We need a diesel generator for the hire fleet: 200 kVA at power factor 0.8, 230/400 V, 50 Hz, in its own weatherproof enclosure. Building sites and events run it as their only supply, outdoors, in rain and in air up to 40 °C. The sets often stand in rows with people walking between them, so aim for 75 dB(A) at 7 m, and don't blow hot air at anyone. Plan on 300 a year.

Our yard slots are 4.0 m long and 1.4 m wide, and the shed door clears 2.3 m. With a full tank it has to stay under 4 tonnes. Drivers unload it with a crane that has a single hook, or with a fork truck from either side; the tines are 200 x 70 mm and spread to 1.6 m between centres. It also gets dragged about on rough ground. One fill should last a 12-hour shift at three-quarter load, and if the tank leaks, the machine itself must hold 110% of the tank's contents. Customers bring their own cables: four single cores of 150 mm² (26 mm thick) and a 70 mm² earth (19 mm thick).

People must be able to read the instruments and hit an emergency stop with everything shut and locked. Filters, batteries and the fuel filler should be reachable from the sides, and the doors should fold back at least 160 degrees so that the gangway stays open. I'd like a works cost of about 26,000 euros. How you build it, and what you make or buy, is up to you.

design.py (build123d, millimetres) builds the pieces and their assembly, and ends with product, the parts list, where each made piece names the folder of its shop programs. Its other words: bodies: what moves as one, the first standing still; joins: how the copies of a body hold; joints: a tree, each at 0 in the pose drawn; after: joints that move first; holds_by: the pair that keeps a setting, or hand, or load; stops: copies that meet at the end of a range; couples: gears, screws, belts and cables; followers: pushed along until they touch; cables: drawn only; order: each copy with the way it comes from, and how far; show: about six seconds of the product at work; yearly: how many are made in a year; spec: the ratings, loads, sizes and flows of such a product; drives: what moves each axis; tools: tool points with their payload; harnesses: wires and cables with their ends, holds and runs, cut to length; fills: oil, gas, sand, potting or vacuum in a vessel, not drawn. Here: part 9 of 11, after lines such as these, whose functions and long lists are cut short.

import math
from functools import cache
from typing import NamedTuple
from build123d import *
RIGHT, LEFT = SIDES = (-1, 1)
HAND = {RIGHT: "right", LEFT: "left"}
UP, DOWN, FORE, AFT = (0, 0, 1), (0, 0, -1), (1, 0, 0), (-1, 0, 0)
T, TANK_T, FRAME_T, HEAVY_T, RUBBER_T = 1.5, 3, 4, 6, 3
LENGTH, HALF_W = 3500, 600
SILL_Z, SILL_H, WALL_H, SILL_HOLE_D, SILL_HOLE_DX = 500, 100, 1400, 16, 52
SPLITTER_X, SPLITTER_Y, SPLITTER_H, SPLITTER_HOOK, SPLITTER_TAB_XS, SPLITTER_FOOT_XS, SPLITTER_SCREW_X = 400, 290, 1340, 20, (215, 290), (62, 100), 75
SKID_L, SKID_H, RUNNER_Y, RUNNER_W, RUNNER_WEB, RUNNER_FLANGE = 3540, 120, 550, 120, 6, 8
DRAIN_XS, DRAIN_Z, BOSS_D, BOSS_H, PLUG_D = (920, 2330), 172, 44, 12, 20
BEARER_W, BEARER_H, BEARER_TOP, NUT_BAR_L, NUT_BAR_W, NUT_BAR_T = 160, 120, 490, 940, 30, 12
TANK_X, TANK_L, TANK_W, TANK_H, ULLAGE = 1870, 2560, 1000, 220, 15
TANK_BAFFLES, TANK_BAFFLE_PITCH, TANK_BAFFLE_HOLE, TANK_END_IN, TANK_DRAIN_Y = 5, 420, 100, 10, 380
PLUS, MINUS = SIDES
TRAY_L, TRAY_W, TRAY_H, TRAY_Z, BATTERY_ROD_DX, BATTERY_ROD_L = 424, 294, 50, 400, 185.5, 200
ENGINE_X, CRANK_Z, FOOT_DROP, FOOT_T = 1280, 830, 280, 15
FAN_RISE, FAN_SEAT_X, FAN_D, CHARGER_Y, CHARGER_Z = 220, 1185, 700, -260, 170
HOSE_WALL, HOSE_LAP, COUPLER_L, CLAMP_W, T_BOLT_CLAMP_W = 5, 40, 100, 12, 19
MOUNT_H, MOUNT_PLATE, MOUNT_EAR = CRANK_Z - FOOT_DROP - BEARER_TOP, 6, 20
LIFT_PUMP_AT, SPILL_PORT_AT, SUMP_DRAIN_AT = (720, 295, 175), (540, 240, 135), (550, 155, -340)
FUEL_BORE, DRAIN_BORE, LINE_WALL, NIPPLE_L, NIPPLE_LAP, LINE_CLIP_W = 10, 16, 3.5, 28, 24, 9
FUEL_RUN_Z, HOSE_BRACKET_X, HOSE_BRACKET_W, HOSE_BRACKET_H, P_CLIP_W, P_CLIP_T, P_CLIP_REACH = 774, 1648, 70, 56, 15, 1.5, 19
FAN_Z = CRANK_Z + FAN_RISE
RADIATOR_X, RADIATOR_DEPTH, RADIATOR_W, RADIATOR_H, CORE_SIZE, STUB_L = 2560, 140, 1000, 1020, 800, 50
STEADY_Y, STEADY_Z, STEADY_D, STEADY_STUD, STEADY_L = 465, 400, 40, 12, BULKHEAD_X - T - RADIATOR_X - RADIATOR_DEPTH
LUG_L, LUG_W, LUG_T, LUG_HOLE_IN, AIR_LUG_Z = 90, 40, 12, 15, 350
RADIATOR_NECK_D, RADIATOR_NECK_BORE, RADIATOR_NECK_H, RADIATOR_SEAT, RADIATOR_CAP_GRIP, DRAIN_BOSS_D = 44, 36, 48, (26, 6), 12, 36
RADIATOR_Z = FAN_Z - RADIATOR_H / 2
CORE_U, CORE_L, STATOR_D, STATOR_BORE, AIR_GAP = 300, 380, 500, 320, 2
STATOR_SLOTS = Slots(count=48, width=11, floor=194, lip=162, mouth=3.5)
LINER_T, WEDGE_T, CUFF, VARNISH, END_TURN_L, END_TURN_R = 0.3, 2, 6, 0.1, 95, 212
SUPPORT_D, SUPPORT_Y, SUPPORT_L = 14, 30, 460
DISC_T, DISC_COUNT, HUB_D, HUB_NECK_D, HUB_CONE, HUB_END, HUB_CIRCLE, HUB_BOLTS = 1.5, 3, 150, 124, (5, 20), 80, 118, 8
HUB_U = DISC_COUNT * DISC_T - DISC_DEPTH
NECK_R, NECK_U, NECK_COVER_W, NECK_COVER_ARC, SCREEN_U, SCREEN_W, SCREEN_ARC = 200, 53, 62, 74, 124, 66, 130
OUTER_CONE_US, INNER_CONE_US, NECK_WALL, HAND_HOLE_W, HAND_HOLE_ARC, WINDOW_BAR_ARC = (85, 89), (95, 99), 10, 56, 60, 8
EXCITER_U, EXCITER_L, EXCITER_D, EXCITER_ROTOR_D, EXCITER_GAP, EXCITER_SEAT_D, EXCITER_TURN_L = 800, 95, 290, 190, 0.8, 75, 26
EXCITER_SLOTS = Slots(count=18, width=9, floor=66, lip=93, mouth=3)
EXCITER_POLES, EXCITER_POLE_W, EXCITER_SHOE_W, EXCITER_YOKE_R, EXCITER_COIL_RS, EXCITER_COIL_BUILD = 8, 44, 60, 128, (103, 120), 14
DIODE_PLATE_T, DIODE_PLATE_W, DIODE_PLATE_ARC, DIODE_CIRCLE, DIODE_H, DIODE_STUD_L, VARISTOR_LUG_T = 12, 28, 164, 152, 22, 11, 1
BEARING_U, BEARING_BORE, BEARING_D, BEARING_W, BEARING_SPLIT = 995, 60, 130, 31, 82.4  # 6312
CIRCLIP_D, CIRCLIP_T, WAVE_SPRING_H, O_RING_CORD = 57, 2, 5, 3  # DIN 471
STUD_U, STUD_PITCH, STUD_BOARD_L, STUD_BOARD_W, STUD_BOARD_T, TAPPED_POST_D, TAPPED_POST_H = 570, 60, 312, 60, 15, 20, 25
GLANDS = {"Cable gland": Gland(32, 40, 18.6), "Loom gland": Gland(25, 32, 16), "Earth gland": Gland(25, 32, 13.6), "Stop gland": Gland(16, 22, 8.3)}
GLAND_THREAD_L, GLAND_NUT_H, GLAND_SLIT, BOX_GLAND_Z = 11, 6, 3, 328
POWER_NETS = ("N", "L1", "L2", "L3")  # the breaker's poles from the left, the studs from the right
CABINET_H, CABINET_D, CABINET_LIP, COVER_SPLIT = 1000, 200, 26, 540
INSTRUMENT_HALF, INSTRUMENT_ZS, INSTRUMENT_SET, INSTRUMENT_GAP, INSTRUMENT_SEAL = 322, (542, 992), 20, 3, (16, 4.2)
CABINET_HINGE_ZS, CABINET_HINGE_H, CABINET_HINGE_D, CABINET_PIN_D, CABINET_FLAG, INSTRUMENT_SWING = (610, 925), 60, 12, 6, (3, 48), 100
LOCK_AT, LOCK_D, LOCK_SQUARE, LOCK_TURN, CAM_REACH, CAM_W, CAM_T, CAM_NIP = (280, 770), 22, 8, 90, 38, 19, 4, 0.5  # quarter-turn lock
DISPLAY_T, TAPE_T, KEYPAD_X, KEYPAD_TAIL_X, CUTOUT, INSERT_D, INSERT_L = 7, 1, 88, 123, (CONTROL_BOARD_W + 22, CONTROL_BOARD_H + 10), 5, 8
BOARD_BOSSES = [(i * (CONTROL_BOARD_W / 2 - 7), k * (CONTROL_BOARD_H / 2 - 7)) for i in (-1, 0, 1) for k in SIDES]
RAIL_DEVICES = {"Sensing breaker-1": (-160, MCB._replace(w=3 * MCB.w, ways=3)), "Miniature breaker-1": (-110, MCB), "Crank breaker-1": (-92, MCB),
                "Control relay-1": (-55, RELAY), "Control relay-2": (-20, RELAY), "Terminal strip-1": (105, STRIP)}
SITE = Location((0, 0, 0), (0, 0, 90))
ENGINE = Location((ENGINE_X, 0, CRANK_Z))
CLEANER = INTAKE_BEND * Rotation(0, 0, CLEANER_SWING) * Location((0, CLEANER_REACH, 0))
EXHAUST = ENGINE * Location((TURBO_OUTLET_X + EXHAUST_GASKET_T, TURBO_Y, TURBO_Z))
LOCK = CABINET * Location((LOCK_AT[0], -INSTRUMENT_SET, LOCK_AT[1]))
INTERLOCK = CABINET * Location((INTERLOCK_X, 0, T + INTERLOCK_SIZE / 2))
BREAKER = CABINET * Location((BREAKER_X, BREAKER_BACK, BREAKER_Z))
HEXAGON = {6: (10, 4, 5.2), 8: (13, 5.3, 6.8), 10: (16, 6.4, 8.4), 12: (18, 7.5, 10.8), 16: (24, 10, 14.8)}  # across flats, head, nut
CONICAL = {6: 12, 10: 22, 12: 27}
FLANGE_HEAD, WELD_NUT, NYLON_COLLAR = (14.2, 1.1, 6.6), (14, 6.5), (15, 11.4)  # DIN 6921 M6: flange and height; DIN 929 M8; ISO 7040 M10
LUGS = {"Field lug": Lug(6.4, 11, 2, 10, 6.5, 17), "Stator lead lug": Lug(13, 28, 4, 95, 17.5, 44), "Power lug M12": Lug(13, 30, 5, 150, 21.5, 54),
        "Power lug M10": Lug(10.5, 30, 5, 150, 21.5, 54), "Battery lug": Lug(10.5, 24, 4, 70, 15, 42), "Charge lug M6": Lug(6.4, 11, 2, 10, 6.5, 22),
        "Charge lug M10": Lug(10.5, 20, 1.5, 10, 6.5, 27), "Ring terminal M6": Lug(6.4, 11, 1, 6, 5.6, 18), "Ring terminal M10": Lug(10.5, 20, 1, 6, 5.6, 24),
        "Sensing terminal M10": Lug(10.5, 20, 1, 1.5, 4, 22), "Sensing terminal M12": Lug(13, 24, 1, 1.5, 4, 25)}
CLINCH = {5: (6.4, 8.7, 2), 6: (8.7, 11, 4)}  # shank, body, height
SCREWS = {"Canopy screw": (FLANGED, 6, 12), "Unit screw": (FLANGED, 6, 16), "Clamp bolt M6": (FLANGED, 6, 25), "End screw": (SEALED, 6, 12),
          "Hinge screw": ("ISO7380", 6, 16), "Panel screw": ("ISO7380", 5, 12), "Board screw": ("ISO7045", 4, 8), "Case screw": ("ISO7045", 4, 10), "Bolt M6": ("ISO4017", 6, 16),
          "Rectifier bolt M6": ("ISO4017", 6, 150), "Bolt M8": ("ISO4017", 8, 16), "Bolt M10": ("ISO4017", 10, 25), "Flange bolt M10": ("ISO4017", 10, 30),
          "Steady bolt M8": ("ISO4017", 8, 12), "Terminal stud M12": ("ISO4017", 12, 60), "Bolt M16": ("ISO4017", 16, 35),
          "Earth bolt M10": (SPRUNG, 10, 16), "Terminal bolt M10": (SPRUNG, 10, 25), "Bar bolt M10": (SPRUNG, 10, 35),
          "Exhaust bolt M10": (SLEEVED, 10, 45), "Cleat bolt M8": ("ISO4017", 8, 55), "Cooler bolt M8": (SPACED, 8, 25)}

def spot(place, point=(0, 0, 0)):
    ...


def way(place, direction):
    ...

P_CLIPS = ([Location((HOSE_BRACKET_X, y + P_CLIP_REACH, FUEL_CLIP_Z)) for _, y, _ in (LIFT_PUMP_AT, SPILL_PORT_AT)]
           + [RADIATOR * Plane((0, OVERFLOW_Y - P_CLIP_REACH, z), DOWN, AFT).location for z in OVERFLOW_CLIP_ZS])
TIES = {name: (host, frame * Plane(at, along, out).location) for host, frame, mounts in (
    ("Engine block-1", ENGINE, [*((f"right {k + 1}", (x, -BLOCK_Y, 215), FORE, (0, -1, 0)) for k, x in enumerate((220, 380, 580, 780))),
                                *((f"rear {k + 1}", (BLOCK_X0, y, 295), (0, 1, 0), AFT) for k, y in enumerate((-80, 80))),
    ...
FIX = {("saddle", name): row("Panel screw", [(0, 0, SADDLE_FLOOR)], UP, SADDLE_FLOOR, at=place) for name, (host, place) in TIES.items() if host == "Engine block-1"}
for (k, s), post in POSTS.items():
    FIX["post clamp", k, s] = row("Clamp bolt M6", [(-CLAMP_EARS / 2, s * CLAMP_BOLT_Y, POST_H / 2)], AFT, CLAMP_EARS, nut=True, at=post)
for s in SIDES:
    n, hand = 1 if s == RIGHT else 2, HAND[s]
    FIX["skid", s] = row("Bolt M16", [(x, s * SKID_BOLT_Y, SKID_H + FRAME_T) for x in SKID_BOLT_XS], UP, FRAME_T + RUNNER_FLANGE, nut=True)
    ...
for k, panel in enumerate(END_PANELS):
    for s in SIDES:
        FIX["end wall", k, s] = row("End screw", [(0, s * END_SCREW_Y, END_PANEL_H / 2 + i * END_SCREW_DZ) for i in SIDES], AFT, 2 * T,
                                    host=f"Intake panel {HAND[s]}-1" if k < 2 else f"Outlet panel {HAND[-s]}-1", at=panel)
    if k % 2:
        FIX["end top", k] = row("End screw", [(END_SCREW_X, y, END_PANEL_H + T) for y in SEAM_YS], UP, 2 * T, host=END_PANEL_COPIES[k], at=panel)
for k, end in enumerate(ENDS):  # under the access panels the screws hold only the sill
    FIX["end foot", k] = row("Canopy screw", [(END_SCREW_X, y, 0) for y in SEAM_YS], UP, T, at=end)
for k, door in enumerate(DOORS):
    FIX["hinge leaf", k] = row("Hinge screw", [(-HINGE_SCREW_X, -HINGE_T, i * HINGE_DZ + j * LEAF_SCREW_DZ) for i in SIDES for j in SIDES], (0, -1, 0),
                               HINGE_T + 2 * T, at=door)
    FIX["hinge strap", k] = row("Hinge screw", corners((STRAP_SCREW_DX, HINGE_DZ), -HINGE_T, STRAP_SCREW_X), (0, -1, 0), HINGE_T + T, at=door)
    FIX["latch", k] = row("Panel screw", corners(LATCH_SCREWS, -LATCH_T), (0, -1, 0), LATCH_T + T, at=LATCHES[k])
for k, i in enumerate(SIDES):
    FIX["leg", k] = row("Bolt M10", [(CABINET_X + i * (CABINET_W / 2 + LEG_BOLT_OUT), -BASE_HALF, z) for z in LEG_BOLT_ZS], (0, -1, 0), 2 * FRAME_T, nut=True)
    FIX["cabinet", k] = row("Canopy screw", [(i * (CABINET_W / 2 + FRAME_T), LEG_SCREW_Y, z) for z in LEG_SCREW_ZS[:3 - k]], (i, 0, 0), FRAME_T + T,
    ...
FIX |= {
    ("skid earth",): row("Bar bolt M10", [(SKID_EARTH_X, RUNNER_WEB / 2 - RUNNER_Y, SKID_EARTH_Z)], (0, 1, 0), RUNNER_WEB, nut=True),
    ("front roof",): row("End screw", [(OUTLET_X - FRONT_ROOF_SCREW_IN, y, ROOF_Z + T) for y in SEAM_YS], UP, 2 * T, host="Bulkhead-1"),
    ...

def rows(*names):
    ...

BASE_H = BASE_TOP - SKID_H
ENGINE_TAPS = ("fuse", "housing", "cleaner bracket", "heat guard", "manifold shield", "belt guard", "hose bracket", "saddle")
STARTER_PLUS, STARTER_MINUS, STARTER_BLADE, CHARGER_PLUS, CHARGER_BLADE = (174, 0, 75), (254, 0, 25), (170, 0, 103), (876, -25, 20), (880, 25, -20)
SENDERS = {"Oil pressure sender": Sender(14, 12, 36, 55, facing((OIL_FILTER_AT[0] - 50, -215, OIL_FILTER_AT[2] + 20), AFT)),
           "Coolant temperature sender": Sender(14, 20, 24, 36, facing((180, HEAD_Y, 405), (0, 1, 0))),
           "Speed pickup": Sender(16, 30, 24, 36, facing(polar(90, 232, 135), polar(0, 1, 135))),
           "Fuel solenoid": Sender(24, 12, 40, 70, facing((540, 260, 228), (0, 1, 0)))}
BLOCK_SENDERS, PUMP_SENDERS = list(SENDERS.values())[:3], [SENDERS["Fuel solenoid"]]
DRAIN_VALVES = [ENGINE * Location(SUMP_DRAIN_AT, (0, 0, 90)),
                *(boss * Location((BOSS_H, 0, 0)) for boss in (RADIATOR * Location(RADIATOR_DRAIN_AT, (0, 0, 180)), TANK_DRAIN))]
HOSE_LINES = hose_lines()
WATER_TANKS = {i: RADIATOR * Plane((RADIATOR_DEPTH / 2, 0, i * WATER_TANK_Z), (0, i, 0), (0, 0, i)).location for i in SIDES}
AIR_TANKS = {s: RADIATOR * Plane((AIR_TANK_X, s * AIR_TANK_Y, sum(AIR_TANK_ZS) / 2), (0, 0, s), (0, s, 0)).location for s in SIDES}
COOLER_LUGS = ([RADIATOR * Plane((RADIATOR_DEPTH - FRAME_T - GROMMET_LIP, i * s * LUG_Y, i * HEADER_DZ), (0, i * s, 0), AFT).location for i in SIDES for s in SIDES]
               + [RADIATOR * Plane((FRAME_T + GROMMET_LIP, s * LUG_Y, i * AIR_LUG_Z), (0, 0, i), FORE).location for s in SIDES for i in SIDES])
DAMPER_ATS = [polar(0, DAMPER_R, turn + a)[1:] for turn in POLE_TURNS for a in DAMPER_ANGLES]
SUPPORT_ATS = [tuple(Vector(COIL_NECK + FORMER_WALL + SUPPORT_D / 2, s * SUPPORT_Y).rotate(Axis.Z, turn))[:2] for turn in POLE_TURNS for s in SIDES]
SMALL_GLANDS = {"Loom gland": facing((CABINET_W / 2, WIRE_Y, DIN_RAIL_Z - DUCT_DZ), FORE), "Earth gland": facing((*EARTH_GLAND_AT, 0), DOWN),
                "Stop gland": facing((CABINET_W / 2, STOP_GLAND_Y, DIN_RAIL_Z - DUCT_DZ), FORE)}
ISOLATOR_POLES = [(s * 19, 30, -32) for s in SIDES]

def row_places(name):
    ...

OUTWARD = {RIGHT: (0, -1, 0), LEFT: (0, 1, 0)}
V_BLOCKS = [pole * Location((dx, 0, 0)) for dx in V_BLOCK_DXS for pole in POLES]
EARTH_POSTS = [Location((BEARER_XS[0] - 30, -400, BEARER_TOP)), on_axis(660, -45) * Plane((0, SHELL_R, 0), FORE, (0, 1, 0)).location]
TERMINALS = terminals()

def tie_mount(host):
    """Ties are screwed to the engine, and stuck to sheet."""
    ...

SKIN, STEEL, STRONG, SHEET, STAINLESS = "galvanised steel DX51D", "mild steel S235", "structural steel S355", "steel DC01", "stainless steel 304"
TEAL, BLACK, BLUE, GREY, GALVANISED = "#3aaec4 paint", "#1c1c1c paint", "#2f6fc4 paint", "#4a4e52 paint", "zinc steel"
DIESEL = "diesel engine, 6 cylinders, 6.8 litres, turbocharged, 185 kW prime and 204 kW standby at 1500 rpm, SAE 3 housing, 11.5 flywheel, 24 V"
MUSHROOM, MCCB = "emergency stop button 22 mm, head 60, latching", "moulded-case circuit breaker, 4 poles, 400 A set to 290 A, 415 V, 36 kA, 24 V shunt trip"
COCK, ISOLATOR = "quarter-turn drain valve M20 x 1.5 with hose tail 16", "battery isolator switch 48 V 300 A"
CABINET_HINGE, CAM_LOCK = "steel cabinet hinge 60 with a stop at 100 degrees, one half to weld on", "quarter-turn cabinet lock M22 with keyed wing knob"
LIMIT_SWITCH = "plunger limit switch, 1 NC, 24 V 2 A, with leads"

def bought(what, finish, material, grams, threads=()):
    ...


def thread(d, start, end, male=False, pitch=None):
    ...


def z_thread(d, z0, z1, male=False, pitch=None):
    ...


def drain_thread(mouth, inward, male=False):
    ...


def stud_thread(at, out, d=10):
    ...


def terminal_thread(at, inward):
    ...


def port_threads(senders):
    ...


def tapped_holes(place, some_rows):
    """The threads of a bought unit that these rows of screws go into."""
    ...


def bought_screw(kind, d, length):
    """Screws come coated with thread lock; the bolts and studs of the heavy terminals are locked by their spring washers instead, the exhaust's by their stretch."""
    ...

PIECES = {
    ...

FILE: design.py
    "Lock body": bought(CAM_LOCK, BLACK, "zinc", 40, [thread(LOCK_D, (0, 0, 0), (0, INSTRUMENT_SET + T - 0.2, 0), True, 1.5)]),
    "Lock knob": bought(CAM_LOCK, BLACK, "zinc", 75, tapped_holes(LOCK, rows("lock cam"))),
    "Lock nut": bought("thin nut M22 x 1.5", GALVANISED, "steel", 10, [thread(LOCK_D, (0, T, 0), (0, T + 5, 0), False, 1.5)]),
    "Lock cam": bought("flat cam 38 with square hole 8, for quarter-turn locks", GALVANISED, "steel", 24),
    "Cover switch": bought(LIMIT_SWITCH, "#c0281e paint", "zinc", 110, tapped_holes(INTERLOCK, rows("interlock"))),
    "Cover switch plunger": bought(LIMIT_SWITCH, "stainless steel", "stainless steel", 10),
    "Fuse holder": bought("sealed two-way blade fuse holder with leads and a common feed, fuses 20 A and 50 A, 32 V", "black plastic", "PA6", 80),
    "Door bumper": bought("rubber buffer 26 x 32 with stud M6, magnetic, holds 50 N", "black rubber", "rubber", 50, [z_thread(6, 0, -10, True)]),
    "Emergency stop body": bought(MUSHROOM, "black plastic", "PA6", 40, [thread(22, (0, 0, 0), (0, 20, 0), True, 1)]),
    "Emergency stop button": bought(MUSHROOM, "#d0281e plastic", "PA6", 25),
    "Stop contact block": bought("contact block 2 NC, 24 V 6 A, with ring nut", "grey plastic", "PA6", 45, [thread(22, (0, 0, 0), (0, 20, 0), False, 1)]),
    "Alternator mount": bought("captive anti-vibration mount 130 x 60, M16, 800 kg", "black rubber", "steel", 3000, [z_thread(16, MOUNT_H, MOUNT_H - 24)]),
    "Vibration mount": bought("captive anti-vibration mount 96 x 60, M16, 450 kg", "black rubber", "steel", 1700, [z_thread(16, MOUNT_H, MOUNT_H - 24)]),
    "Engine block": bought(DIESEL, GREY, "cast iron", 435000,  # with 30 litres of oil
                           tapped_holes(ENGINE, rows(*ENGINE_TAPS)) + port_threads(BLOCK_SENDERS) + [drain_thread(SUMP_DRAIN_AT, (0, -1, 0))]),
    "Crankshaft": bought(DIESEL, "steel", "steel", 128000, tapped_holes(ENGINE, rows("flywheel"))),
    "Fan pulley": bought(DIESEL, BLACK, "steel", 5000, tapped_holes(ENGINE * Location((0, 0, FAN_RISE)), rows("fan"))),
    "Charging alternator": bought(DIESEL, "aluminium", "aluminium", 6500, [stud_thread(CHARGER_PLUS, AFT, 6)]),
    "Charger pulley": bought(DIESEL, "steel", "steel", 500),
    "Fan belt": bought(DIESEL, "black rubber", "rubber", 200),
    "Rocker cover": bought(DIESEL, BLACK, "aluminium", 5000),
    "Exhaust manifold": bought(DIESEL, "#6b4a3c paint", "cast iron", 24000, tapped_holes(ENGINE, rows("turbine", "heat guard top"))),
    "Turbo compressor": bought(DIESEL, "aluminium", "aluminium", 6000),
    "Intake manifold": bought(DIESEL, "aluminium", "aluminium", 6000),
    "Injection pump": bought(DIESEL, "steel", "steel", 22000, port_threads(PUMP_SENDERS)),
    "Starter motor": bought(DIESEL, BLACK, "steel", 9700, [terminal_thread(STARTER_MINUS, AFT)]),
    "Starter solenoid": bought(DIESEL, GALVANISED, "steel", 1300, [stud_thread(STARTER_PLUS, FORE)]),
    "Oil filter": bought(DIESEL, "white paint", "steel", 1200),
    "Fuel filter": bought(DIESEL, "white paint", "steel", 1000),
    "Dipstick": bought(DIESEL, "steel", "steel", 200),
    "Crankcase breather": bought(DIESEL, "black plastic", "PA6-GF30", 400),
    "Air cleaner": bought("dry air cleaner 260 x 400, 14 m3/min", "black plastic", "steel", 7000, tapped_holes(CLEANER, rows("cleaner"))),
    "Intake hose": bought("intake elbow hose, bore 100", "black rubber", "rubber EPDM", 900),
    "Top hose": bought("coolant elbow hose, bore 50, 105 x 280", "black rubber", "rubber EPDM", 360),
    "Bottom hose": bought("coolant elbow hose, bore 50, 125 x 285", "black rubber", "rubber EPDM", 380),
    "Charge air hose": bought("silicone hose, bore 76 x 100", "#b5462c plastic", "silicone", 150),
    "Intake hose clamp": bought("worm-drive hose clip 100-120", "stainless steel", "stainless steel", 45),
    "Coolant hose clamp": bought("worm-drive hose clip 50-70", "stainless steel", "stainless steel", 32),
    "Charge hose clamp": bought("spring-loaded T-bolt hose clip 83-91, band 19", "stainless steel", "stainless steel", 120),
    "Radiator bobbin": bought("rubber bobbin 50 x 50, M10 stud and socket", "black rubber", "steel", 190,
                              [z_thread(10, 0, -20, True), z_thread(10, RADIATOR_Z - BEARER_TOP, RADIATOR_Z - BEARER_TOP - 18)]),
    "Radiator steady": bought("rubber bobbin 40 x 28, M8 stud and socket", "black rubber", "steel", 85,
                              [z_thread(8, 0, -STEADY_STUD, True), z_thread(8, STEADY_L, STEADY_L - STEADY_STUD)]),
    "Radiator core": bought("brazed tube-and-fin radiator core 800 x 760 x 56 with 6 mm header plates, 75 kW", "aluminium", "aluminium 3003-H14", 15600),
    "Charge cooler core": bought("brazed charge-air cooler core 768 x 792 x 48 with 6 mm header plates, 32 kW, 2 bar", "aluminium", "aluminium 3003-H14", 14200),
    "Radiator neck": bought("weld-on radiator filler neck M44 x 3 with overflow tail 10", "aluminium", "aluminium 6061-T6", 75,
                            [z_thread(RADIATOR_NECK_D, RADIATOR_NECK_H, RADIATOR_NECK_H - RADIATOR_CAP_GRIP - 4, True, 3)]),
    "Radiator cap": bought("pressure cap M44 x 3, 1 bar, with vacuum valve", "stainless steel", "stainless steel", 90,
                           [z_thread(RADIATOR_NECK_D, -RADIATOR_CAP_GRIP, 0, False, 3)]),
    "Cooling fan": bought("pusher impeller 700, 7 blades, for a belt-driven hub", "black plastic", "PA6-GF30", 3800),
    "Exhaust bellows": bought("exhaust bellows 127, two plies of 1.4541, 300 flexible, with liner and weld ends", "stainless steel", "stainless steel", 2600),
    "Exhaust reducer": bought("exhaust reducer cone 89 to 127 x 2, weld ends", BLACK, STEEL, 620),
    "Exhaust elbow": bought("exhaust weld elbow 127 x 2, 45 degrees, radius 190", BLACK, STEEL, 920),
    "Silencer jacket": bought("lace-on silencer jacket 360 x 920: glass needle mat 25, 650 C, in waterproof silicone-coated glass cloth", "#8c8f92 fabric", "fabric", 5200),
    "Exhaust gasket": bought("exhaust flange gasket DN80, 160 x 89 x 2, beaded stainless steel layers, 700 C", "stainless steel", "stainless steel", 150),
    "Sight glass": bought("screw-in sight glass M20 x 1.5 with seal, 10 bar", "aluminium", "aluminium", 25, [z_thread(PLUG_D, 0, -BOSS_H, True, 1.5)]),
    "Exciter pole wrap": bought("aramid insulating tape, class H, 0.25 thick, two layers", "#e8dcc0 plastic", "aramid paper", 6),
    "Terminal boot": bought("insulating boot for a battery terminal", "black rubber", "rubber EPDM", 12),
    "Exhaust clamp": bought("butt-joint exhaust band clamp 127 x 90", "stainless steel", "stainless steel", 520),
    "Bearing inner ring": {"bought": "BEARING 6312"},
    "Bearing outer ring": {"bought": "BEARING 6312"},
    "Bearing O ring": {"bought": f"ORING {BEARING_D}x{O_RING_CORD}"},
    "Wave washer": bought("bearing preload wave washer 114 x 129.8 x 0.8, free height 9, 500 N at 5", "blackened steel", "spring steel", 17) | {"flexible": True},
    "Circlip": bought("circlip DIN 471 60 x 2", "blackened steel", "spring steel", 13) | {"flexible": True},
    "Core pin": bought("spring pin ISO 8752 10 x 24", "blackened steel", "spring steel", 9),
    "Core key": bought("parallel key DIN 6885 A 25 x 14 x 280", "steel", "steel", 755),
    "Rectifier spacer": bought("spacer sleeve 6.4 x 12 x 30", GALVANISED, "steel", 19),
    "Varistor": bought("disc varistor 24 with strap lugs, 320 V", "#2a4fa0 plastic", "ceramic", 14),
    **{name: bought(f"crimp lug {lug.mm2} mm2, hole {lug.hole}", "tin", "copper", round(lug.d ** 2 * lug.reach / 180, 1)) for name, lug in LUGS.items()},
    "Lead grommet": bought("open grommet for hole 70 in sheet 3", "black rubber", "silicone", 9),
    "Shaft key": bought("parallel key DIN 6885 A 22 x 14 x 160", "steel", "steel", 375),
    "Stud diode": bought("stud diode DO-5, 70 A 1200 V, three of each polarity", "steel", "copper", 17, [z_thread(6, 0, -DIODE_STUD_L, True)]),
    "Board pillar": {"bought": "STANDOFF M4x16"},
    **{name: bought(f"cable gland M{gland.thread} x 1.5", "black plastic", "PA6", gland.thread, [z_thread(gland.thread, 0, -GLAND_THREAD_L, True, 1.5)])
       for name, gland in GLANDS.items()},
    **{name: bought(f"gland lock nut M{d} x 1.5", "black plastic", "PA6", grams, [z_thread(d, 0, GLAND_NUT_H, False, 1.5)])
       for name, d, grams in (("Gland nut", 32, 5), ("Gland nut M25", 25, 3), ("Gland nut M16", 16, 2))},
    **{name: bought(f"{what}, M{SENDERS[name].thread} x 1.5", finish, "steel", grams, [z_thread(SENDERS[name].thread, 0, -SENDERS[name].reach, True, 1.5)])
       for name, what, finish, grams in (("Oil pressure sender", "oil pressure sensor 0 to 10 bar, 10 to 184 ohms", GALVANISED, 130),
                                         ("Coolant temperature sender", "temperature sensor 40 to 120 C, 290 to 22 ohms", "brass", 60),
                                         ("Speed pickup", "magnetic speed sensor", "stainless steel", 90),
                                         ("Fuel solenoid", "fuel solenoid 24 V 1.5 A, energised to run", BLACK, 480))},
    "Wiring duct": bought("slotted wiring duct 40 x 60", "grey plastic", "PVC", 100),
    "Riser duct": bought("slotted wiring duct 40 x 60, notched", "grey plastic", "PVC", 95),
    "Duct lid": bought("lid for wiring duct 40", "grey plastic", "PVC", 50),
    "Tie saddle": bought("screw-on cable tie mount, heat-stabilised", "black plastic", "PA6", 2),
    "Tie base": bought("self-adhesive cable tie mount 28 x 28", "white plastic", "PA6", 3),
    "Earth stud": {"bought": "STUD M6x15"},
    "Bezel insert": {"bought": f"INSERT M4x{INSERT_L}"},
    "Display tape": bought("double-sided foam tape 4.5 x 1", "black foam", "foam", 1),
    "Plus post clamp": bought("battery post clamp, plus, for 70 mm2", "tin", "brass", 105),
    "Minus post clamp": bought("battery post clamp, minus, for 70 mm2", "tin", "brass", 110),
    "Main breaker": bought(MCCB, "#3a3c3e plastic", "BMC", 7900, tapped_holes(BREAKER, rows("bars"))),
    "Breaker toggle": bought(MCCB, "black plastic", "PA6-GF30 V0", 30),
    "Current transformer": bought("current transformer 400/5 A for bar 30 x 10", "black plastic", "PC V0", 210, [thread(5, (0, -26, 16), (0, -1, 16))]),
    "Set screw": {"bought": "ISO4026 M5x30"},
    "DIN rail": bought("top-hat rail 35 x 7.5, slotted, 450 long", GALVANISED, "steel", 140),
    "Sensing breaker": bought("miniature circuit breaker, 3 poles, C2, 400 V", "white plastic", "PA6 V0", 330),
    "Miniature breaker": bought("miniature circuit breaker, 1 pole, C6", "white plastic", "PA6 V0", 110),
    "Crank breaker": bought("miniature circuit breaker, 1 pole, C16", "white plastic", "PA6 V0", 110),
    "Control relay": bought("rail relay, coil 24 V, 25 A", "grey plastic", "PA6 V0", 90),
    "Terminal strip": bought("rail terminals, 24 x 4 mm2, with bridges 1-2, 3-6, 13-15 and 21-22", "grey plastic", "PA6 V0", 240),
    "Display": bought("graphic display 240 x 128, 5 V 1 W", "#20303a plastic", "glass", 110),
    "Keypad": bought("membrane keypad, 6 keys", "#303234 plastic", "PET", 12),
    "Battery": bought("lead-acid starter battery 12 V 74 Ah, 278 x 175 x 190", "black plastic", "PP", 18000),
    "Battery rod": {"bought": f"ROD M10x{BATTERY_ROD_L}"},
    "Battery isolator": bought(ISOLATOR, "black plastic", "PC", 300, [terminal_thread(at, UP) for at in ISOLATOR_POLES]),
    "Isolator knob": bought(ISOLATOR, "#b02a20 plastic", "PC", 20),
    "Fuel prefilter": bought("fuel prefilter with water separator, 170 l/h", "white paint", "aluminium", 1400),
    **{name: bought(f"oil and fuel hose, bore {run.bore}, cut to length", "black rubber", "rubber NBR", 160) | {"flexible": True} for name, run in HOSE_LINES.items()},
    "Small hose clamp": bought("worm-drive hose clip 12-20", "stainless steel", "stainless steel", 12),
    "Drain hose clamp": bought("worm-drive hose clip 16-27", "stainless steel", "stainless steel", 13),
    "Hose P clip": bought("lined P clip DIN 3016, 17 x 15", GALVANISED, "steel", 14),
    "Drain valve": bought(COCK, "brass", "brass", 260, [drain_thread((0, 0, 0), AFT, True)]),
    "Drain valve lever": bought(COCK, "#c0281e paint", "brass", 50),
    "Drain union": bought("bulkhead union M20 x 1.5 with hose tail 16", GALVANISED, "steel", 95, [z_thread(PLUG_D, 26, 2, True, 1.5)]),
    "Union lock nut": bought("sealing bulkhead lock nut M20 x 1.5", GALVANISED, "steel", 15, [z_thread(PLUG_D, 0, 6, False, 1.5)]),
    "Union cap": bought("blanking cap M20 x 1.5 with seal", GALVANISED, "steel", 50, [z_thread(PLUG_D, 0, 12, False, 1.5)]),
    "Exhaust lagging": bought("glass-fibre exhaust wrap 50 x 3, four layers", "#cfc8b4 fabric", "fabric", 3200),
    "Roof sealant": bought("neutral-cure silicone sealant", "#3aaec4 plastic", "silicone", 35),
    "Grille sealant": bought("neutral-cure silicone sealant", "#3aaec4 plastic", "silicone", 40),
    "Eave sealant": bought("neutral-cure silicone sealant", "#3aaec4 plastic", "silicone", 10),
    "Cable port trim": bought("edge protection profile, EPDM, for 4 sheet", "black rubber", "rubber EPDM", 110),
    "Cooler grommet": bought("anti-vibration grommet 14 x 22 x 30 for 4 sheet, silicone 70 Shore A, 200 C", "#a8402c plastic", "silicone", 5),
    "Exciter magnet": bought("block magnet 80 x 15 x 3, Sm2Co17, 1.05 T, 300 C", "steel", "magnet SmCo", 30),
    "Floor sealant": bought("neutral-cure silicone sealant", "#3aaec4 plastic", "silicone", 120),
    "Rain pipe seal": bought("push-on pipe end seal, EPDM, for tube 25", "black rubber", "rubber EPDM", 12),
    **{name: bought_screw(*screw) for name, screw in SCREWS.items()},
    **{f"Nut M{d}": {"bought": f"ISO4032 M{d}"} for d in (6, 10, 12, 16)},
    "Washer M6": {"bought": "ISO7089 M6"},
    "Washer M10": bought("large washer ISO 7093, 10.5 x 30 x 2.5", GALVANISED, "steel", 12),
    "Washer M12": bought("large washer ISO 7093, 13 x 37 x 3", GALVANISED, "steel", 22),
    **{f"Terminal nut M{d}": bought(f"hexagon nut M{d} with captive conical spring washer", GALVANISED, "steel", round(d ** 3 / 65, 1), [z_thread(d, 0, HEXAGON[d][2])])
       for d in CONICAL},
    "Battery nut": {"bought": "ISO7040 M10"},
    "Weld nut M8": bought("hexagon weld nut DIN 929 M8", BLACK, STEEL, 5, [z_thread(8, 0, WELD_NUT[1])]),
    **{f"Clinch nut M{d}": {"bought": f"CLINCH M{d}"} for d in CLINCH},
    "Bumper nut": {"bought": "CLINCH M6"},
    "Hatch nut": {"bought": "CLINCH M6"},
}
PIECES["Hinge screw"]["finish"] = "blackened steel"
PIECES["Tapped post"]["threads"] = [z_thread(10, TAPPED_POST_H, 0)]


# Joins and order of assembly, written together: each step records what holds its pieces

JOINS = []


def site(point):
    """A point or direction of the set, as it stands."""
    return [round(v, 4) + 0 for v in spot(SITE, point)]


def copies(name, last, first=1):
    return [f"{name}-{k}" for k in range(first, last + 1)]


def row_copies(key, field="screw"):
    """The copies of a row's screws, nuts or washers."""
    def count(r):
        return len(r.points) * (2 if field == "washer" and r.nut else 1)

    name, keys = getattr(FIX[key], field), list(FIX)
    before = sum(count(FIX[k]) for k in keys[:keys.index(key)] if getattr(FIX[k], field) == name)
    return copies(name, before + count(FIX[key]), before + 1) if name else []


def hardware(*keys):
    return [name for key in keys for field in ("screw", "nut", "washer") for name in row_copies(key, field)]


def put(what, toward=None, travel=30, then=(), **joined):
    """One step. toward, travel and the moves in then lead from its place outward; weld="Post-1" and the like join each copy to that one, or to each of a list."""
    what = [what] if isinstance(what, str) else what
    for kind, others in joined.items():
        JOINS.extend([a, b, kind] for a in what for b in ([others] if isinstance(others, str) else others))
    if toward is None:
        return [{"put": what}]
    if isinstance(toward, str):
        return [{"put": what, "in_place": toward}]
    if then:
        return [{"put": what, "path": [site(Vector(toward) * travel), *map(site, then)]}]
    return [{"put": what, "from": site(toward), "travel": travel}]


def group(name, steps, toward, travel, then=()):
    """Pieces that are put together aside, and then go in as one."""
    return [{"group": name, "steps": steps}, *put("@" + name, toward, travel, then)]


def fasten(*key, then=(), nuts_then=()):
    """Puts in the screws of every row whose key begins so, and their loose nuts. Where then is a function of a screw's place, they go in one by one."""
    steps = []
    for k, r in FIX.items():
        if k[:len(key)] == key:
            length, washers = SCREWS[r.screw][2], row_copies(k, "washer")
            if washers:
                steps += put(washers[:len(r.points)], r.out, 5)
            if callable(then):
                steps += [step for name, p in zip(row_copies(k), r.points) for step in put(name, r.out, length + 1, then(p))]
            else:
                steps += put(row_copies(k), r.out, length + 1, then)
            if r.nut and washers:
                steps += put(washers[len(r.points):], -r.out, length - r.grip + 5)
            if r.nut and not r.host:
                steps += put(row_copies(k, "nut"), -r.out, length - r.grip + 1, nuts_then)
    return steps


def clinched(host):
    """A sheet, and the clinch nuts that are pressed into it."""
    return put(host) + [step for k, r in FIX.items() if r.host == host for step in put(row_copies(k, "nut"), -r.out, 3, press=host)]


def join(kind, *pairs):
    JOINS.extend([a, b, kind] for a, b in pairs)
    return []

def terminal_copies(name):
    """The copies of a terminal's lugs and its nut or bolt."""
    before, found = [layer for other in list(TERMINALS)[:list(TERMINALS).index(name)] for layer, _ in TERMINALS[other].layers()], []
    for layer, _ in TERMINALS[name].layers():
        before.append(layer)
        found.append(f"{layer}-{len(row_places(layer)) + before.count(layer)}")
    return found


def connect(*names, then=()):
    return [step for name in names for copy in terminal_copies(name) for step in put(copy, way(TERMINALS[name].seat, UP), 36, then)]


def mount_copy(name):
    piece = tie_mount(TIES[name][0])
    return f"{piece}-{[other for other, (host, _) in TIES.items() if tie_mount(host) == piece].index(name) + 1}"


def mounts_on(host):
    glued = {"glue": host} if tie_mount(host) == "Tie base" else {}
    return [step for name, (on, place) in TIES.items() if on == host for step in put(mount_copy(name), way(place, UP), 40, **glued)]


def skid_steps():
    runners, across = [f"Skid runner {HAND[s]}-1" for s in SIDES], copies("Fork pocket", 2) + copies("Skid crossbar", 2)
    return (put(runners[0]) + put(across, OUTWARD[LEFT], 130, weld=runners[0]) + put(runners[1], OUTWARD[LEFT], 130, weld=across)
            + [step for k in range(4) for step in put(f"Skid nose-{k + 1}", (AFT, FORE)[k // 2], 100, weld=runners[k % 2])]
            + fasten("skid earth", then=[(0, RUNNER_W, 0), (0, 0, 2 * SKID_H)]))


def base_steps():
    beams = ["Base beam right-1", "Base beam left-1"]
    walls, strips = [*copies("Tank baffle", TANK_BAFFLES), "Tank end-1", "Tank drain end-1"], copies("Tank strip", 2)
    tank = (put("Tank tub-1") + put(strips, DOWN, weld="Tank tub-1") + put(walls, UP, TANK_H, weld="Tank tub-1")
            + put("Threaded boss-7", AFT, weld=["Tank drain end-1", "Tank tub-1"])
            + put("Tank lid-1", UP, weld=["Tank tub-1", *walls]) + put(["Filler neck-1", "Tank hatch ring-1", *copies("Threaded boss", 6, 3)], UP, weld="Tank lid-1"))
    sides = [step for beam, s in zip(beams, SIDES) for step in put(beam, OUTWARD[s], weld=["Spill tray-1", "Plenum tray-1"])]
    bearers = []
    for k, name in enumerate(("Alternator bearer", "Engine bearer", "Radiator bearer")):
        bearers += group(name.lower(), put(f"{name}-1", weld=beams) + put(f"Nut bar-{k + 1}", DOWN, 140, weld=f"{name}-1"), UP, 140)
    frame = (put("Spill tray-1") + put(copies("Threaded boss", 9, 8), DOWN, weld="Spill tray-1") + put("Plenum tray-1", FORE, 70, [(0, 0, 60)], weld="Spill tray-1") + sides
             + put(copies("Base gusset", 4) + copies("Threaded boss", 2), OUTWARD[RIGHT], 70, weld=beams[0])
             + put(copies("Base gusset", 8, 5), OUTWARD[LEFT], 70, weld=beams[1])
             + group("tank", tank, UP, 400) + join("weld", *((strip, "Spill tray-1") for strip in strips)) + bearers
             + put("Battery tray-1", UP, 110, weld=[beams[0], "Engine bearer-1"]) + put(copies("Tapped post", 4, 3), UP, 60, weld="Battery tray-1")
             + put("Tapped post-5", UP, weld="Alternator bearer-1") + put("Rain pipe-1", AFT, 90, [(0, 0, 150)], weld="Spill tray-1"))
    return (group("base frame", frame, UP, 50) + fasten("skid") + put(copies("Drain plug", 2), OUTWARD[RIGHT])
            + [step for k, i in enumerate(SIDES) for step in put(f"Drain plug-{k + 3}", DOWN, 15, [(i * 250, 0, 0), (0, 0, 60), (i * 250, 0, 0)])]
            + put("Cable port trim-1", OUTWARD[RIGHT], glue=beams[0])
            + put("Cable flap-1", OUTWARD[LEFT], 5, [(0, 0, 200)], glue="Cable port trim-1") + put(["Level sender-1", "Tank breather-1", *copies("Dip tube", 2)], UP, 250)
            + put(copies("Drain union", 3), OUTWARD[RIGHT], then=[(0, 0, 2 * BASE_H)])
            + put(copies("Union lock nut", 3), OUTWARD[LEFT], 70) + put(copies("Union cap", 3), OUTWARD[LEFT], 70)
            + drain_valve(2, [(0, 0, BASE_H)]) + put("Tank hatch gasket-1", UP) + put("Tank hatch cover-1", UP) + fasten("tank hatch") + put("Filler cap-1", UP)
            + put(copies("Alternator mount", 2) + copies("Vibration mount", 2) + copies("Radiator bobbin", 2), UP) + fasten("mount base"))


def wound_core_steps(core, winding, kind, slots, length):
    """The slots are lined, the coils drawn in and the wedges driven."""
    return (put(core) + put(copies(f"{kind} slot liner", slots.count), AFT, length + 2 * CUFF, glue=core) + put(winding, "wound")
            + put(copies(f"{kind} slot wedge", slots.count), AFT, length + END_TURN_L + 2 * CUFF, glue=[core, winding]))


def rotor_steps():
    shaft, core, plates = "Rotor shaft-1", "Rotor core-1", copies("Damper plate", 2)
    poles = (put(core) + put(plates[0], FORE) + put(plates[1], AFT) + put(copies("Damper bar", len(DAMPER_ATS)), AFT, 400, weld=plates)
             + put(copies("Pole liner", 8), AFT, 400, glue=core)
             + put(copies("Coil former", 4), AFT, glue=plates[1]) + put(copies("Coil former", 8, 5), FORE, glue=plates[0])
             + put(copies("Coil support bar", len(SUPPORT_ATS)), AFT, SUPPORT_L + 10, glue=core)
             + [step for k in (1, 2, 3, 4) for step in put(f"Field coil-{k}", "wound", glue=[f"Pole liner-{k}", f"Pole liner-{k + 4}"])])
    for k in range(len(V_BLOCKS)):
        liner = f"V block liner-{k + 1}"
        poles += put(liner, (FORE, AFT)[k // 4], 180, glue=f"Field coil-{k % 4 + 1}") + put(f"V block-{k + 1}", (FORE, AFT)[k // 4], 180, glue=liner)
    rectifier = put("Rectifier disc-1") + put(copies("Diode plate", 2), AFT) + put(copies("Varistor", 2), AFT) + fasten("diode plate") + put(copies("Stud diode", 6), AFT)
    exciter = (wound_core_steps("Exciter rotor core-1", "Exciter rotor winding-1", "Exciter", EXCITER_SLOTS, EXCITER_L)
               + put(copies("Rectifier spacer", 4), AFT, 40) + group("rectifier", rectifier, AFT, 30) + fasten("rectifier"))
    return (put(shaft) + put(["Shaft key-1", "Core key-1"], UP) + group("wound poles", poles, AFT, 790) + group("exciter rotor", exciter, AFT, 260)
            + put(copies("Field lug", 2), AFT) + fasten("field terminal")
            + put(["Bearing inner ring-1", "Bearing outer ring-1"], AFT, 45) + put("Circlip-1", AFT, 15, snap=shaft)
            + join("press", (core, shaft), ("Exciter rotor core-1", shaft), ("Bearing inner ring-1", shaft))
            + put("Alternator fan-1", FORE, 240, press=shaft) + put("Coupling hub-1", FORE, 130, press=shaft)
            + [step for name in (*copies("Coupling disc", DISC_COUNT), "Pressure plate-1") for step in put(name, FORE)] + fasten("hub"))


def members(steps):
    """All copies that these steps put in."""
    return [name for step in steps for name in (members(step["steps"]) if "group" in step else step["put"]) if not name.startswith("@")]


ROTOR_STEPS = rotor_steps()


def alternator_steps():
    shell, out_of_box = "Stator shell-1", [(50, 0, 0), (0, 0, 150)]
    field = put("Exciter field core-1") + put(copies("Exciter pole wrap", EXCITER_POLES), "wound", glue="Exciter field core-1")
    field += [step for k in range(1, EXCITER_POLES + 1) for step in put(f"Exciter field winding-{k}", "wound", glue=f"Exciter pole wrap-{k}")]
    field += put("Exciter magnet-1", FORE, EXCITER_L + EXCITER_TURN_L, glue="Exciter field core-1")
    shield = (put("End shield-1") + put("Wave washer-1", FORE, 250) + put("Bearing O ring-1", FORE, 230, press=["End shield-1", "Bearing outer ring-1"])
              + join("press", ("Exciter field core-1", "End shield-1"))
              + group("exciter field", field, FORE, 140)
              + put("Core pin-3", DOWN, 150, press=["End shield-1", "Exciter field core-1"]))
    # The frame goes to the lathe after its last weld, before the core is shrunk in
    return (put(shell) + put(["Stator ring-1", "Air baffle-1"], FORE, weld=shell) + put("Stator ring-2", AFT, weld=shell)
            + put(copies("Stator saddle", 2), DOWN, 130, weld=shell) + put("Stator foot-1", DOWN, weld=copies("Stator saddle", 2))
            + [step for k in (1, 2) for step in put(f"Stator lug-{k}", UP, weld=f"Stator ring-{k}")]
            + put(["Box gland wall-1", "Box rear wall-1"], UP, 80, weld=shell) + put("Tapped post-6", way(EARTH_POSTS[1], UP), weld=shell)
            + put("Terminal box-1", UP, 230, weld=["Box gland wall-1", "Box rear wall-1"])
            + put(copies("Tapped post", 2), UP, 230, weld="Terminal box-1")
            + group("wound stator", wound_core_steps("Stator core-1", "Stator winding-1", "Stator", STATOR_SLOTS, CORE_L), AFT, 620)
            + join("press", ("Stator core-1", shell)) + [step for k, s in enumerate(SIDES) for step in put(f"Core pin-{k + 1}", OUTWARD[s], press=[shell, "Stator core-1"])]
            + put("Lead grommet-1", UP, 10, snap="Terminal box-1") + group("rotor", ROTOR_STEPS, FORE, 870) + put("Adaptor-1", FORE, 250) + fasten("adaptor")
            + group("end shield", shield, AFT, 260) + fasten("end shield")
            + put(["Bearing cap-1", "Inlet screen-1"], AFT, 40) + fasten("bearing cap") + fasten("inlet screen")
            + put(copies("Board pillar", 4), AFT, 20, press="Box rear wall-1") + put("Regulator board-1", FORE, 30, out_of_box) + fasten("regulator", then=out_of_box)
            + put(copies("Cable gland", 4), FORE, 15) + put(copies("Gland nut", 4), AFT, 15)
            + group("stud board", put("Stud board-1") + fasten("studs"), UP, 200) + fasten("stud board")
            + mounts_on("Terminal box-1") + mounts_on("Box rear wall-1") + connect(*(f"stud {net}" for net in POWER_NETS), "stator"))


ENGINE_COPIES = [f"{name}-1" for name, piece in PIECES.items() if piece.get("bought") == DIESEL] + ["Fuel filter-2"]


def hose(name, *ends):
    """A hose with its clips slid on; each end is its clip, the way it faces, and the stub that it is pushed onto."""
    steps = put(name, press=[stub for _, _, stub in ends])
    for clip, mouth, _ in ends:
        steps += put(clip, mouth, HOSE_LAP, clamp=name)
    return steps


def power_unit_steps():
    def by_hand_hole(p):
        y = math.copysign(NECK_R - 50, p.Y)
        return [(HUB_U + HAND_HOLE_W / 2 + 0.2 - NECK_U, 0, 0), (0, y - p.Y, CRANK_Z - p.Z), (0, 2 * y, 0)]

    intake = hose("Intake hose-1", ("Intake hose clamp-1", way(CLEANER, OUTWARD[LEFT]), "Air cleaner-1"), ("Intake hose clamp-2", FORE, "Turbo compressor-1"))
    unit = (put(ENGINE_COPIES) + drain_valve(0) + [step for name, sender in SENDERS.items() for step in put(f"{name}-1", way(ENGINE * sender.seat, UP), sender.reach + 1)]
            + mounts_on("Engine block-1") + fasten("saddle") + put("Fuse holder-1", OUTWARD[RIGHT]) + fasten("fuse")
            + connect("starter plus", "starter minus", "charger") + put("Manifold shield-1", OUTWARD[RIGHT], 200) + fasten("manifold shield")
            + group("alternator", alternator_steps(), AFT, 70) + fasten("housing", then=lambda p: [(0, p.Y, p.Z - CRANK_Z)])
            + fasten("flywheel", then=by_hand_hole)
            + [step for k, s in enumerate(SIDES) for step in put([f"Outlet screen-{k + 1}", f"Coupling cover-{k + 1}"], OUTWARD[s], 160)]
            + fasten("screen") + fasten("neck cover") + put("Upper belt guard-1", UP, 60, [(8, 0, 0), (0, 0, 400)]) + put("Lower belt guard-1", DOWN, 550)
            + fasten("belt guard", then=[(200, 0, 0)]) + put("Cooling fan-1", FORE) + fasten("fan") + put("Cleaner bracket-1", UP) + fasten("cleaner bracket")
            + group("intake hose", intake, AFT, 50) + put("Air cleaner-1", way(CLEANER, OUTWARD[LEFT]), 50) + fasten("cleaner"))
    return group("power unit", unit, UP, 200) + fasten("mount top", then=lambda p: [(0, math.copysign(400, p.Y), 0)])


def pack_steps():
    """Tanks, ends, stubs and lugs are TIG-welded to each core, which is then pressure-tested."""
    def tank_steps(tank, core, end_plate, k, out, place):
        plates = copies(end_plate, 2 * k + 2, 2 * k + 1)
        return put(tank, out, weld=core) + [step for plate, s in zip(plates, SIDES) for step in put(plate, way(place, (s, 0, 0)), weld=[tank, core])]

    water, air = put("Radiator core-1"), put("Charge cooler core-1")
    for k, (s, water_tank_copy, air_tank_copy) in enumerate(zip(SIDES, ("Radiator bottom tank-1", "Radiator top tank-1"), ("Cooler inlet tank-1", "Cooler outlet tank-1"))):
        water += tank_steps(water_tank_copy, "Radiator core-1", "Radiator tank end", k, (0, 0, s), WATER_TANKS[s]) + put(f"Coolant stub-{k + 1}", AFT, weld=water_tank_copy)
        water += [step for n in (2 * k + 1, 2 * k + 2) for step in put(f"Cooler lug-{n}", FORE, weld=f"Radiator tank end-{n}")]
        air += tank_steps(air_tank_copy, "Charge cooler core-1", "Cooler tank end", k, OUTWARD[s], AIR_TANKS[s])
        air += put([f"Charge air stub-{k + 1}", *copies("Cooler lug", 2 * k + 6, 2 * k + 5)], AFT, weld=air_tank_copy)
    water += put("Radiator neck-1", UP, weld="Radiator top tank-1") + put("Radiator drain boss-1", AFT, weld="Radiator bottom tank-1")
    water += put("Radiator drain boss-2", AFT, weld="Radiator top tank-1") + put("Sight glass-1", AFT)
    steps = water + group("charge-air cooler", air, AFT, RADIATOR_DEPTH + STUB_L)
    for k, s in enumerate(SIDES):
        channel = f"Cooler channel {HAND[s]}-1"
        welded = put(f"Weld nut M8-{k + 1}", OUTWARD[-s], 130, weld=channel) + put(f"Cooler foot-{k + 1}", DOWN, weld=channel)
        grommets = [step for n, lug in enumerate(COOLER_LUGS, 1) if s * lug.position.Y > 0 for step in put(f"Cooler grommet-{n}", OUTWARD[-s], LUG_L, snap=channel)]
        steps += group(f"{HAND[s]} cooler channel", put(channel) + welded + grommets, OUTWARD[s], 130)
    return (steps + fasten("cooler lugs") + put(copies("Radiator steady", 2), FORE) + put("Radiator cap-1", UP, 50) + drain_valve(1)
            + group("shroud", clinched("Fan shroud-1"), AFT, 60) + fasten("shroud"))


def cooling_steps():
    def round_reducer(p):
        return [(0, 0, math.copysign(22, p.Z - EXHAUST.position.Z)), (0, -400, 0)]

    exhaust = (put("Exhaust pipe-1") + put("Exhaust hanger-1", UP, weld="Exhaust pipe-1") + put("Exhaust elbow-2", AFT, weld="Exhaust pipe-1")
               + put("Exhaust bellows-1", AFT, weld="Exhaust elbow-2") + put("Exhaust elbow-1", AFT, weld="Exhaust bellows-1")
               + put("Exhaust reducer-1", AFT, weld="Exhaust elbow-1") + put("Exhaust flange-1", AFT, weld="Exhaust reducer-1") + put("Exhaust lagging-1", "wound"))
    steps = (put("Exhaust gasket-1", FORE) + group("exhaust pipe", exhaust, UP, 20) + fasten("turbine", then=round_reducer)
             + put("Heat guard-1", OUTWARD[RIGHT], 240) + fasten("heat guard") + fasten("heat guard top") + put("Hose bracket-1", OUTWARD[LEFT]) + fasten("hose bracket"))
    for k, (name, off) in enumerate((("Top hose", UP), ("Bottom hose", DOWN))):
        ends = (f"Coolant hose clamp-{2 * k + 1}", -Vector(off), "Engine block-1"), (f"Coolant hose clamp-{2 * k + 2}", FORE, f"Coolant stub-{2 - k}")
        steps += group(name.lower(), hose(f"{name}-1", *ends), off, HOSE_LAP + 5)
    for n, engine_stub in ((1, "Turbo compressor-1"), (2, "Intake manifold-1")):
        tube, rear, front = f"Charge air pipe-{n}", f"Charge pipe end-{n}", f"Charge pipe end-{n + 2}"
        welded = group(f"charge air pipe {n}", put(tube) + put(rear, AFT, weld=tube) + put(front, FORE, weld=tube), FORE, 50)
        for k, stubs in enumerate(((engine_stub, rear), (front, f"Charge air stub-{n}"))):
            ends = (f"Charge hose clamp-{n + 4 * k}", AFT, stubs[0]), (f"Charge hose clamp-{n + 4 * k + 2}", FORE, stubs[1])
            steps += group(f"charge air hose {n + 2 * k}", hose(f"Charge air hose-{n + 2 * k}", *ends), FORE, 50) + ([] if k else welded)
    return (steps + group("cooling pack", pack_steps(), FORE, 80) + fasten("radiator", then=lambda p: [(0, 0, 14), (0, p.Y / 2, 0)])
            + [step for k, s in enumerate(SIDES) for step in put(f"Fan guard-{k + 1}", OUTWARD[s], 410)]
            + fasten("guard", then=lambda p: [(0, -p.Y, 0), (0, 0, CORE_SIZE / 2)] if p.Z > FAN_Z + 1 else ()))


def drain_valve(k, then=()):
    return put([f"Drain valve-{k + 1}", f"Drain valve lever-{k + 1}"], way(DRAIN_VALVES[k], FORE), then=then)


def service_steps():
    """The clips are set out loose, the hoses led through them, and all drawn tight."""
    steps, clips = [], {FUEL_BORE: iter(copies("Small hose clamp", 7)), DRAIN_BORE: iter(copies("Drain hose clamp", 6))}
    from_engine, from_radiator, from_sump = [(200, 0, 0), (0, HALF_W, 0)], [(-P_CLIP_REACH, 0, 0), (0, 200, 0)], [(0, 0, 200), (0, HALF_W, 0)]
    from_bund = [(0, 0, 450), (0, HALF_W, 0)]
    ways_out = {"Drain valve-1": from_sump, "Drain union-2": from_sump, "Drain valve-3": from_bund, "Drain union-3": from_bund}
    for k, name in enumerate(("Feed hose", "Return hose", "Overflow hose", "Overflow hose")):
        steps += put(f"Hose P clip-{k + 1}", way(P_CLIPS[k], UP), 30, (from_engine, from_radiator)[k // 2], clamp=f"{name}-1")
    for name, run in HOSE_LINES.items():
        for copy, tail in run.tails:
            steps += put(next(clips[run.bore]), way(tail, UP), NIPPLE_L, ways_out.get(copy, ()), clamp=f"{name}-1")
        steps += put(f"{name}-1", "threaded", press=[copy for copy, _ in run.tails])
    return steps + fasten("fuel clips", then=from_engine) + fasten("overflow clips", then=from_radiator)


POST_CLAMPS = {(k, pole): f"{name} post clamp-{k}" for k in (1, 2) for pole, name in ((PLUS, "Plus"), (MINUS, "Minus"))}
DUCT_COPIES = ("Wiring duct-1", "Wiring duct-2", "Riser duct-1")


def electrical_steps():
    front, back = OUTWARD[RIGHT], OUTWARD[LEFT]
    bridge = put("Breaker bridge-1") + put("Bar support-1", front) + fasten("bar support")
    plate = (clinched("Mounting plate-1") + put("Plate loom bracket-1", front, weld="Mounting plate-1")
             + group("bridge", bridge, front, 30) + put(["Earth bar-1", "DIN rail-1", *DUCT_COPIES], front) + fasten("breaker bridge")
             + fasten("earth bar") + fasten("din rail") + fasten("duct") + mounts_on("Mounting plate-1") + put(["Main breaker-1", "Breaker toggle-1"], front)
             + fasten("breaker") + put(copies("Busbar", 8), front, 100) + fasten("bars") + fasten("lower bars")
             + [step for k in (1, 2, 3) for step in put(f"Current transformer-{k}", UP, 100)] + put(copies("Set screw", 3), front, 35)
             + [step for name in RAIL_DEVICES for step in put(name, front, snap="DIN rail-1")])
    cabinet = (clinched("Cabinet wrapper-1") + put("Earth stud-1", AFT, press="Cabinet wrapper-1") + put("Cabinet top-1", UP, weld="Cabinet wrapper-1")
               + put("Cabinet floor-1", DOWN, weld="Cabinet wrapper-1") + put("Cable flap-2", DOWN, glue="Cabinet floor-1")
               + group("cleat", put("Cable cleat-1") + put("Cleat cap-1", front) + fasten("cleat cap"), UP, 50, [(0, -CABINET_D, 0)]) + fasten("cleat")
               + put(["Cover switch-1", "Cover switch plunger-1"], back, 10, [(0, 0, 60), (0, -CABINET_D, 0)]) + fasten("interlock")
               + put(copies("Cable gland", 8, 5), back) + put(copies("Gland nut", 8, 5), front))
    for (name, place), nut in zip(SMALL_GLANDS.items(), (*copies("Gland nut M25", 2), "Gland nut M16-1")):
        cabinet += put(f"{name}-1", way(place, UP)) + put(nut, way(place, DOWN))
    cabinet += (group("switchgear", plate, front, 210) + fasten("mounting plate") + put("Cabinet leg rear-1", AFT) + put("Cabinet leg front-1", FORE) + fasten("cabinet")
                + [step for name in (*(f"bar {net}" for net in POWER_NETS), "link")
                   for step in connect(name) + connect(f"{name} back", then=[(0, 0, 120), (0, -CABINET_D, 0)])]
                + [step for net in POWER_NETS
                   for step in connect(f"load {net}") + connect(f"load {net} back", then=[(0, 0, -60), (0, -CABINET_D, 0)])]
                + connect(*(name for name in TERMINALS if name.startswith("earth for")), "cabinet"))
    steps = (connect("base") + group("control cabinet", cabinet, UP, 130) + fasten("leg")
             + [step for name in copies("Battery", 2) for step in put(name, UP, 110, [(0, -400, 0)])]
             + put(copies("Battery rod", 2), UP, 200) + put("Battery clamp-1", UP) + put(copies("Battery nut", 2), UP))
    for n, ((k, pole), clamp) in enumerate(POST_CLAMPS.items(), 1):
        steps += group(clamp.lower(), put(clamp, clamp=f"Battery-{k}") + fasten("post clamp", k, pole), UP, 60)
        steps += put(f"Terminal boot-{n}", UP, 60, press=clamp)
    return steps + put("Terminal box lid-1", UP) + fasten("box lid")


def cover_steps():
    """The cabinet is shut once the stop button on the canopy is wired."""
    front, back, bezel = OUTWARD[RIGHT], OUTWARD[LEFT], "Controller bezel-1"
    controller = (put(bezel) + put(copies("Bezel insert", len(BOARD_BOSSES)), back, press=bezel) + put("Display tape-1", back, glue=bezel)
                  + put("Display-1", back, glue="Display tape-1") + put("Keypad-1", front, glue=bezel) + put("Control board-1", back)
                  + put("Controller case-1", back) + fasten("control board"))
    door = "Instrument door-1"
    panel = (clinched(door) + [step for k in (1, 2) for step in put([f"Cabinet hinge leaf-{k}", f"Cabinet hinge strap-{k}"], AFT)]
             + join("weld", *((strap, door) for strap in copies("Cabinet hinge strap", 2))) + put("Door loom bracket-1", back, weld=door)
             + put("Earth stud-2", front, press=door) + put(["Lock body-1", "Lock knob-1"], front) + put("Lock nut-1", back) + put("Lock cam-1", back) + fasten("lock cam")
             + group("controller", controller, front, 40) + fasten("controller") + mounts_on(door) + connect("panel"))
    cover = put("Breaker cover-1") + put("Earth stud-3", front, press="Breaker cover-1") + connect("cover")
    hood = put("Bar hood-1") + put("Hood cheek rear-1", AFT, 100, weld="Bar hood-1") + put("Hood cheek front-1", FORE, weld="Bar hood-1")
    return ([step for k, duct in enumerate(DUCT_COPIES) for step in put(f"Duct lid-{k + 1}", front, 250, snap=duct)]
            + group("bar hood", hood, front, CABINET_D) + fasten("bar hood")
            + group("breaker cover", cover, front, 50, [(-15, 0, 0), (0, 0, 40), (0, -100, 0)]) + fasten("cabinet cover", then=[(0, -120, 0)])
            + put("Instrument door seal-1", front, 120, glue="Cabinet wrapper-1")
            + group("instrument door", panel, AFT, CAM_W, [(0, -CABINET_D, 0)]) + fasten("cabinet hinge", then=[(-CABINET_HINGE_D, 0, 0), (0, -CABINET_D, 0)]))


def wall_steps(side):
    n, hand, inward, outward = 1 if side == RIGHT else 2, HAND[side], OUTWARD[-side], OUTWARD[side]
    intake, baffle, post, outlet = (f"{name} {hand}-1" for name in ("Intake panel", "Intake baffle", "Centre post", "Outlet panel"))
    intake_steps = (clinched(intake) + put(f"Bumper nut-{2 * n - 1}", inward, 3, press=intake)
                    + group(f"{hand} baffle", clinched(baffle) + put(copies("Leaf nut plate", 4 * n - 2, 4 * n - 3), inward, weld=baffle)
                            + put(f"Intake splitter {hand}-1", inward, weld=baffle) + put(f"Baffle lining-{n}", AFT, glue=baffle), inward, 60) + fasten("baffle", side))
    post_steps = (clinched(post) + put(copies("Latch striker", 2 * n, 2 * n - 1), inward, weld=post)
                  + group(f"{hand} post bracket", clinched(f"Post bracket-{n}"), inward, 40) + fasten("post bracket", side)
                  + put(f"Post lining-{n}", inward, 60, glue=post))
    if side == RIGHT:
        post_steps += (put("Stop well-1", outward, 40) + fasten("stop well") + put(["Emergency stop body-1", "Emergency stop button-1"], outward, 60)
                       + put("Stop contact block-1", inward))
    else:
        post_steps += put("Fuel prefilter-1", inward) + fasten("prefilter")
    outlet_steps = (clinched(outlet) + put(f"Bumper nut-{2 * n}", inward, 3, press=outlet)
                    + group(f"{hand} stiffener", clinched(f"Panel stiffener-{n}"), inward, 30) + fasten("stiffener", side)
                    + put(f"Silencer rail-{n}", inward) + fasten("rail", side) + put([f"Lower outlet lining-{n}", f"Upper outlet lining-{n}"], inward, 60, glue=outlet))
    return (group(f"{hand} intake wall", intake_steps, UP, 30, [Vector(outward) * 350]) + fasten("intake foot", side)
            + fasten("splitter foot", side, then=[(-SPLITTER_X, 0, 0)])
            + group(f"{hand} post", post_steps, outward, 170) + fasten("post foot", side)
            + group(f"{hand} outlet wall", outlet_steps, outward, 120) + fasten("outlet foot", side, then=[Vector(inward) * 120, (0, 0, WALL_H)])
            + fasten("bulkhead side", side))
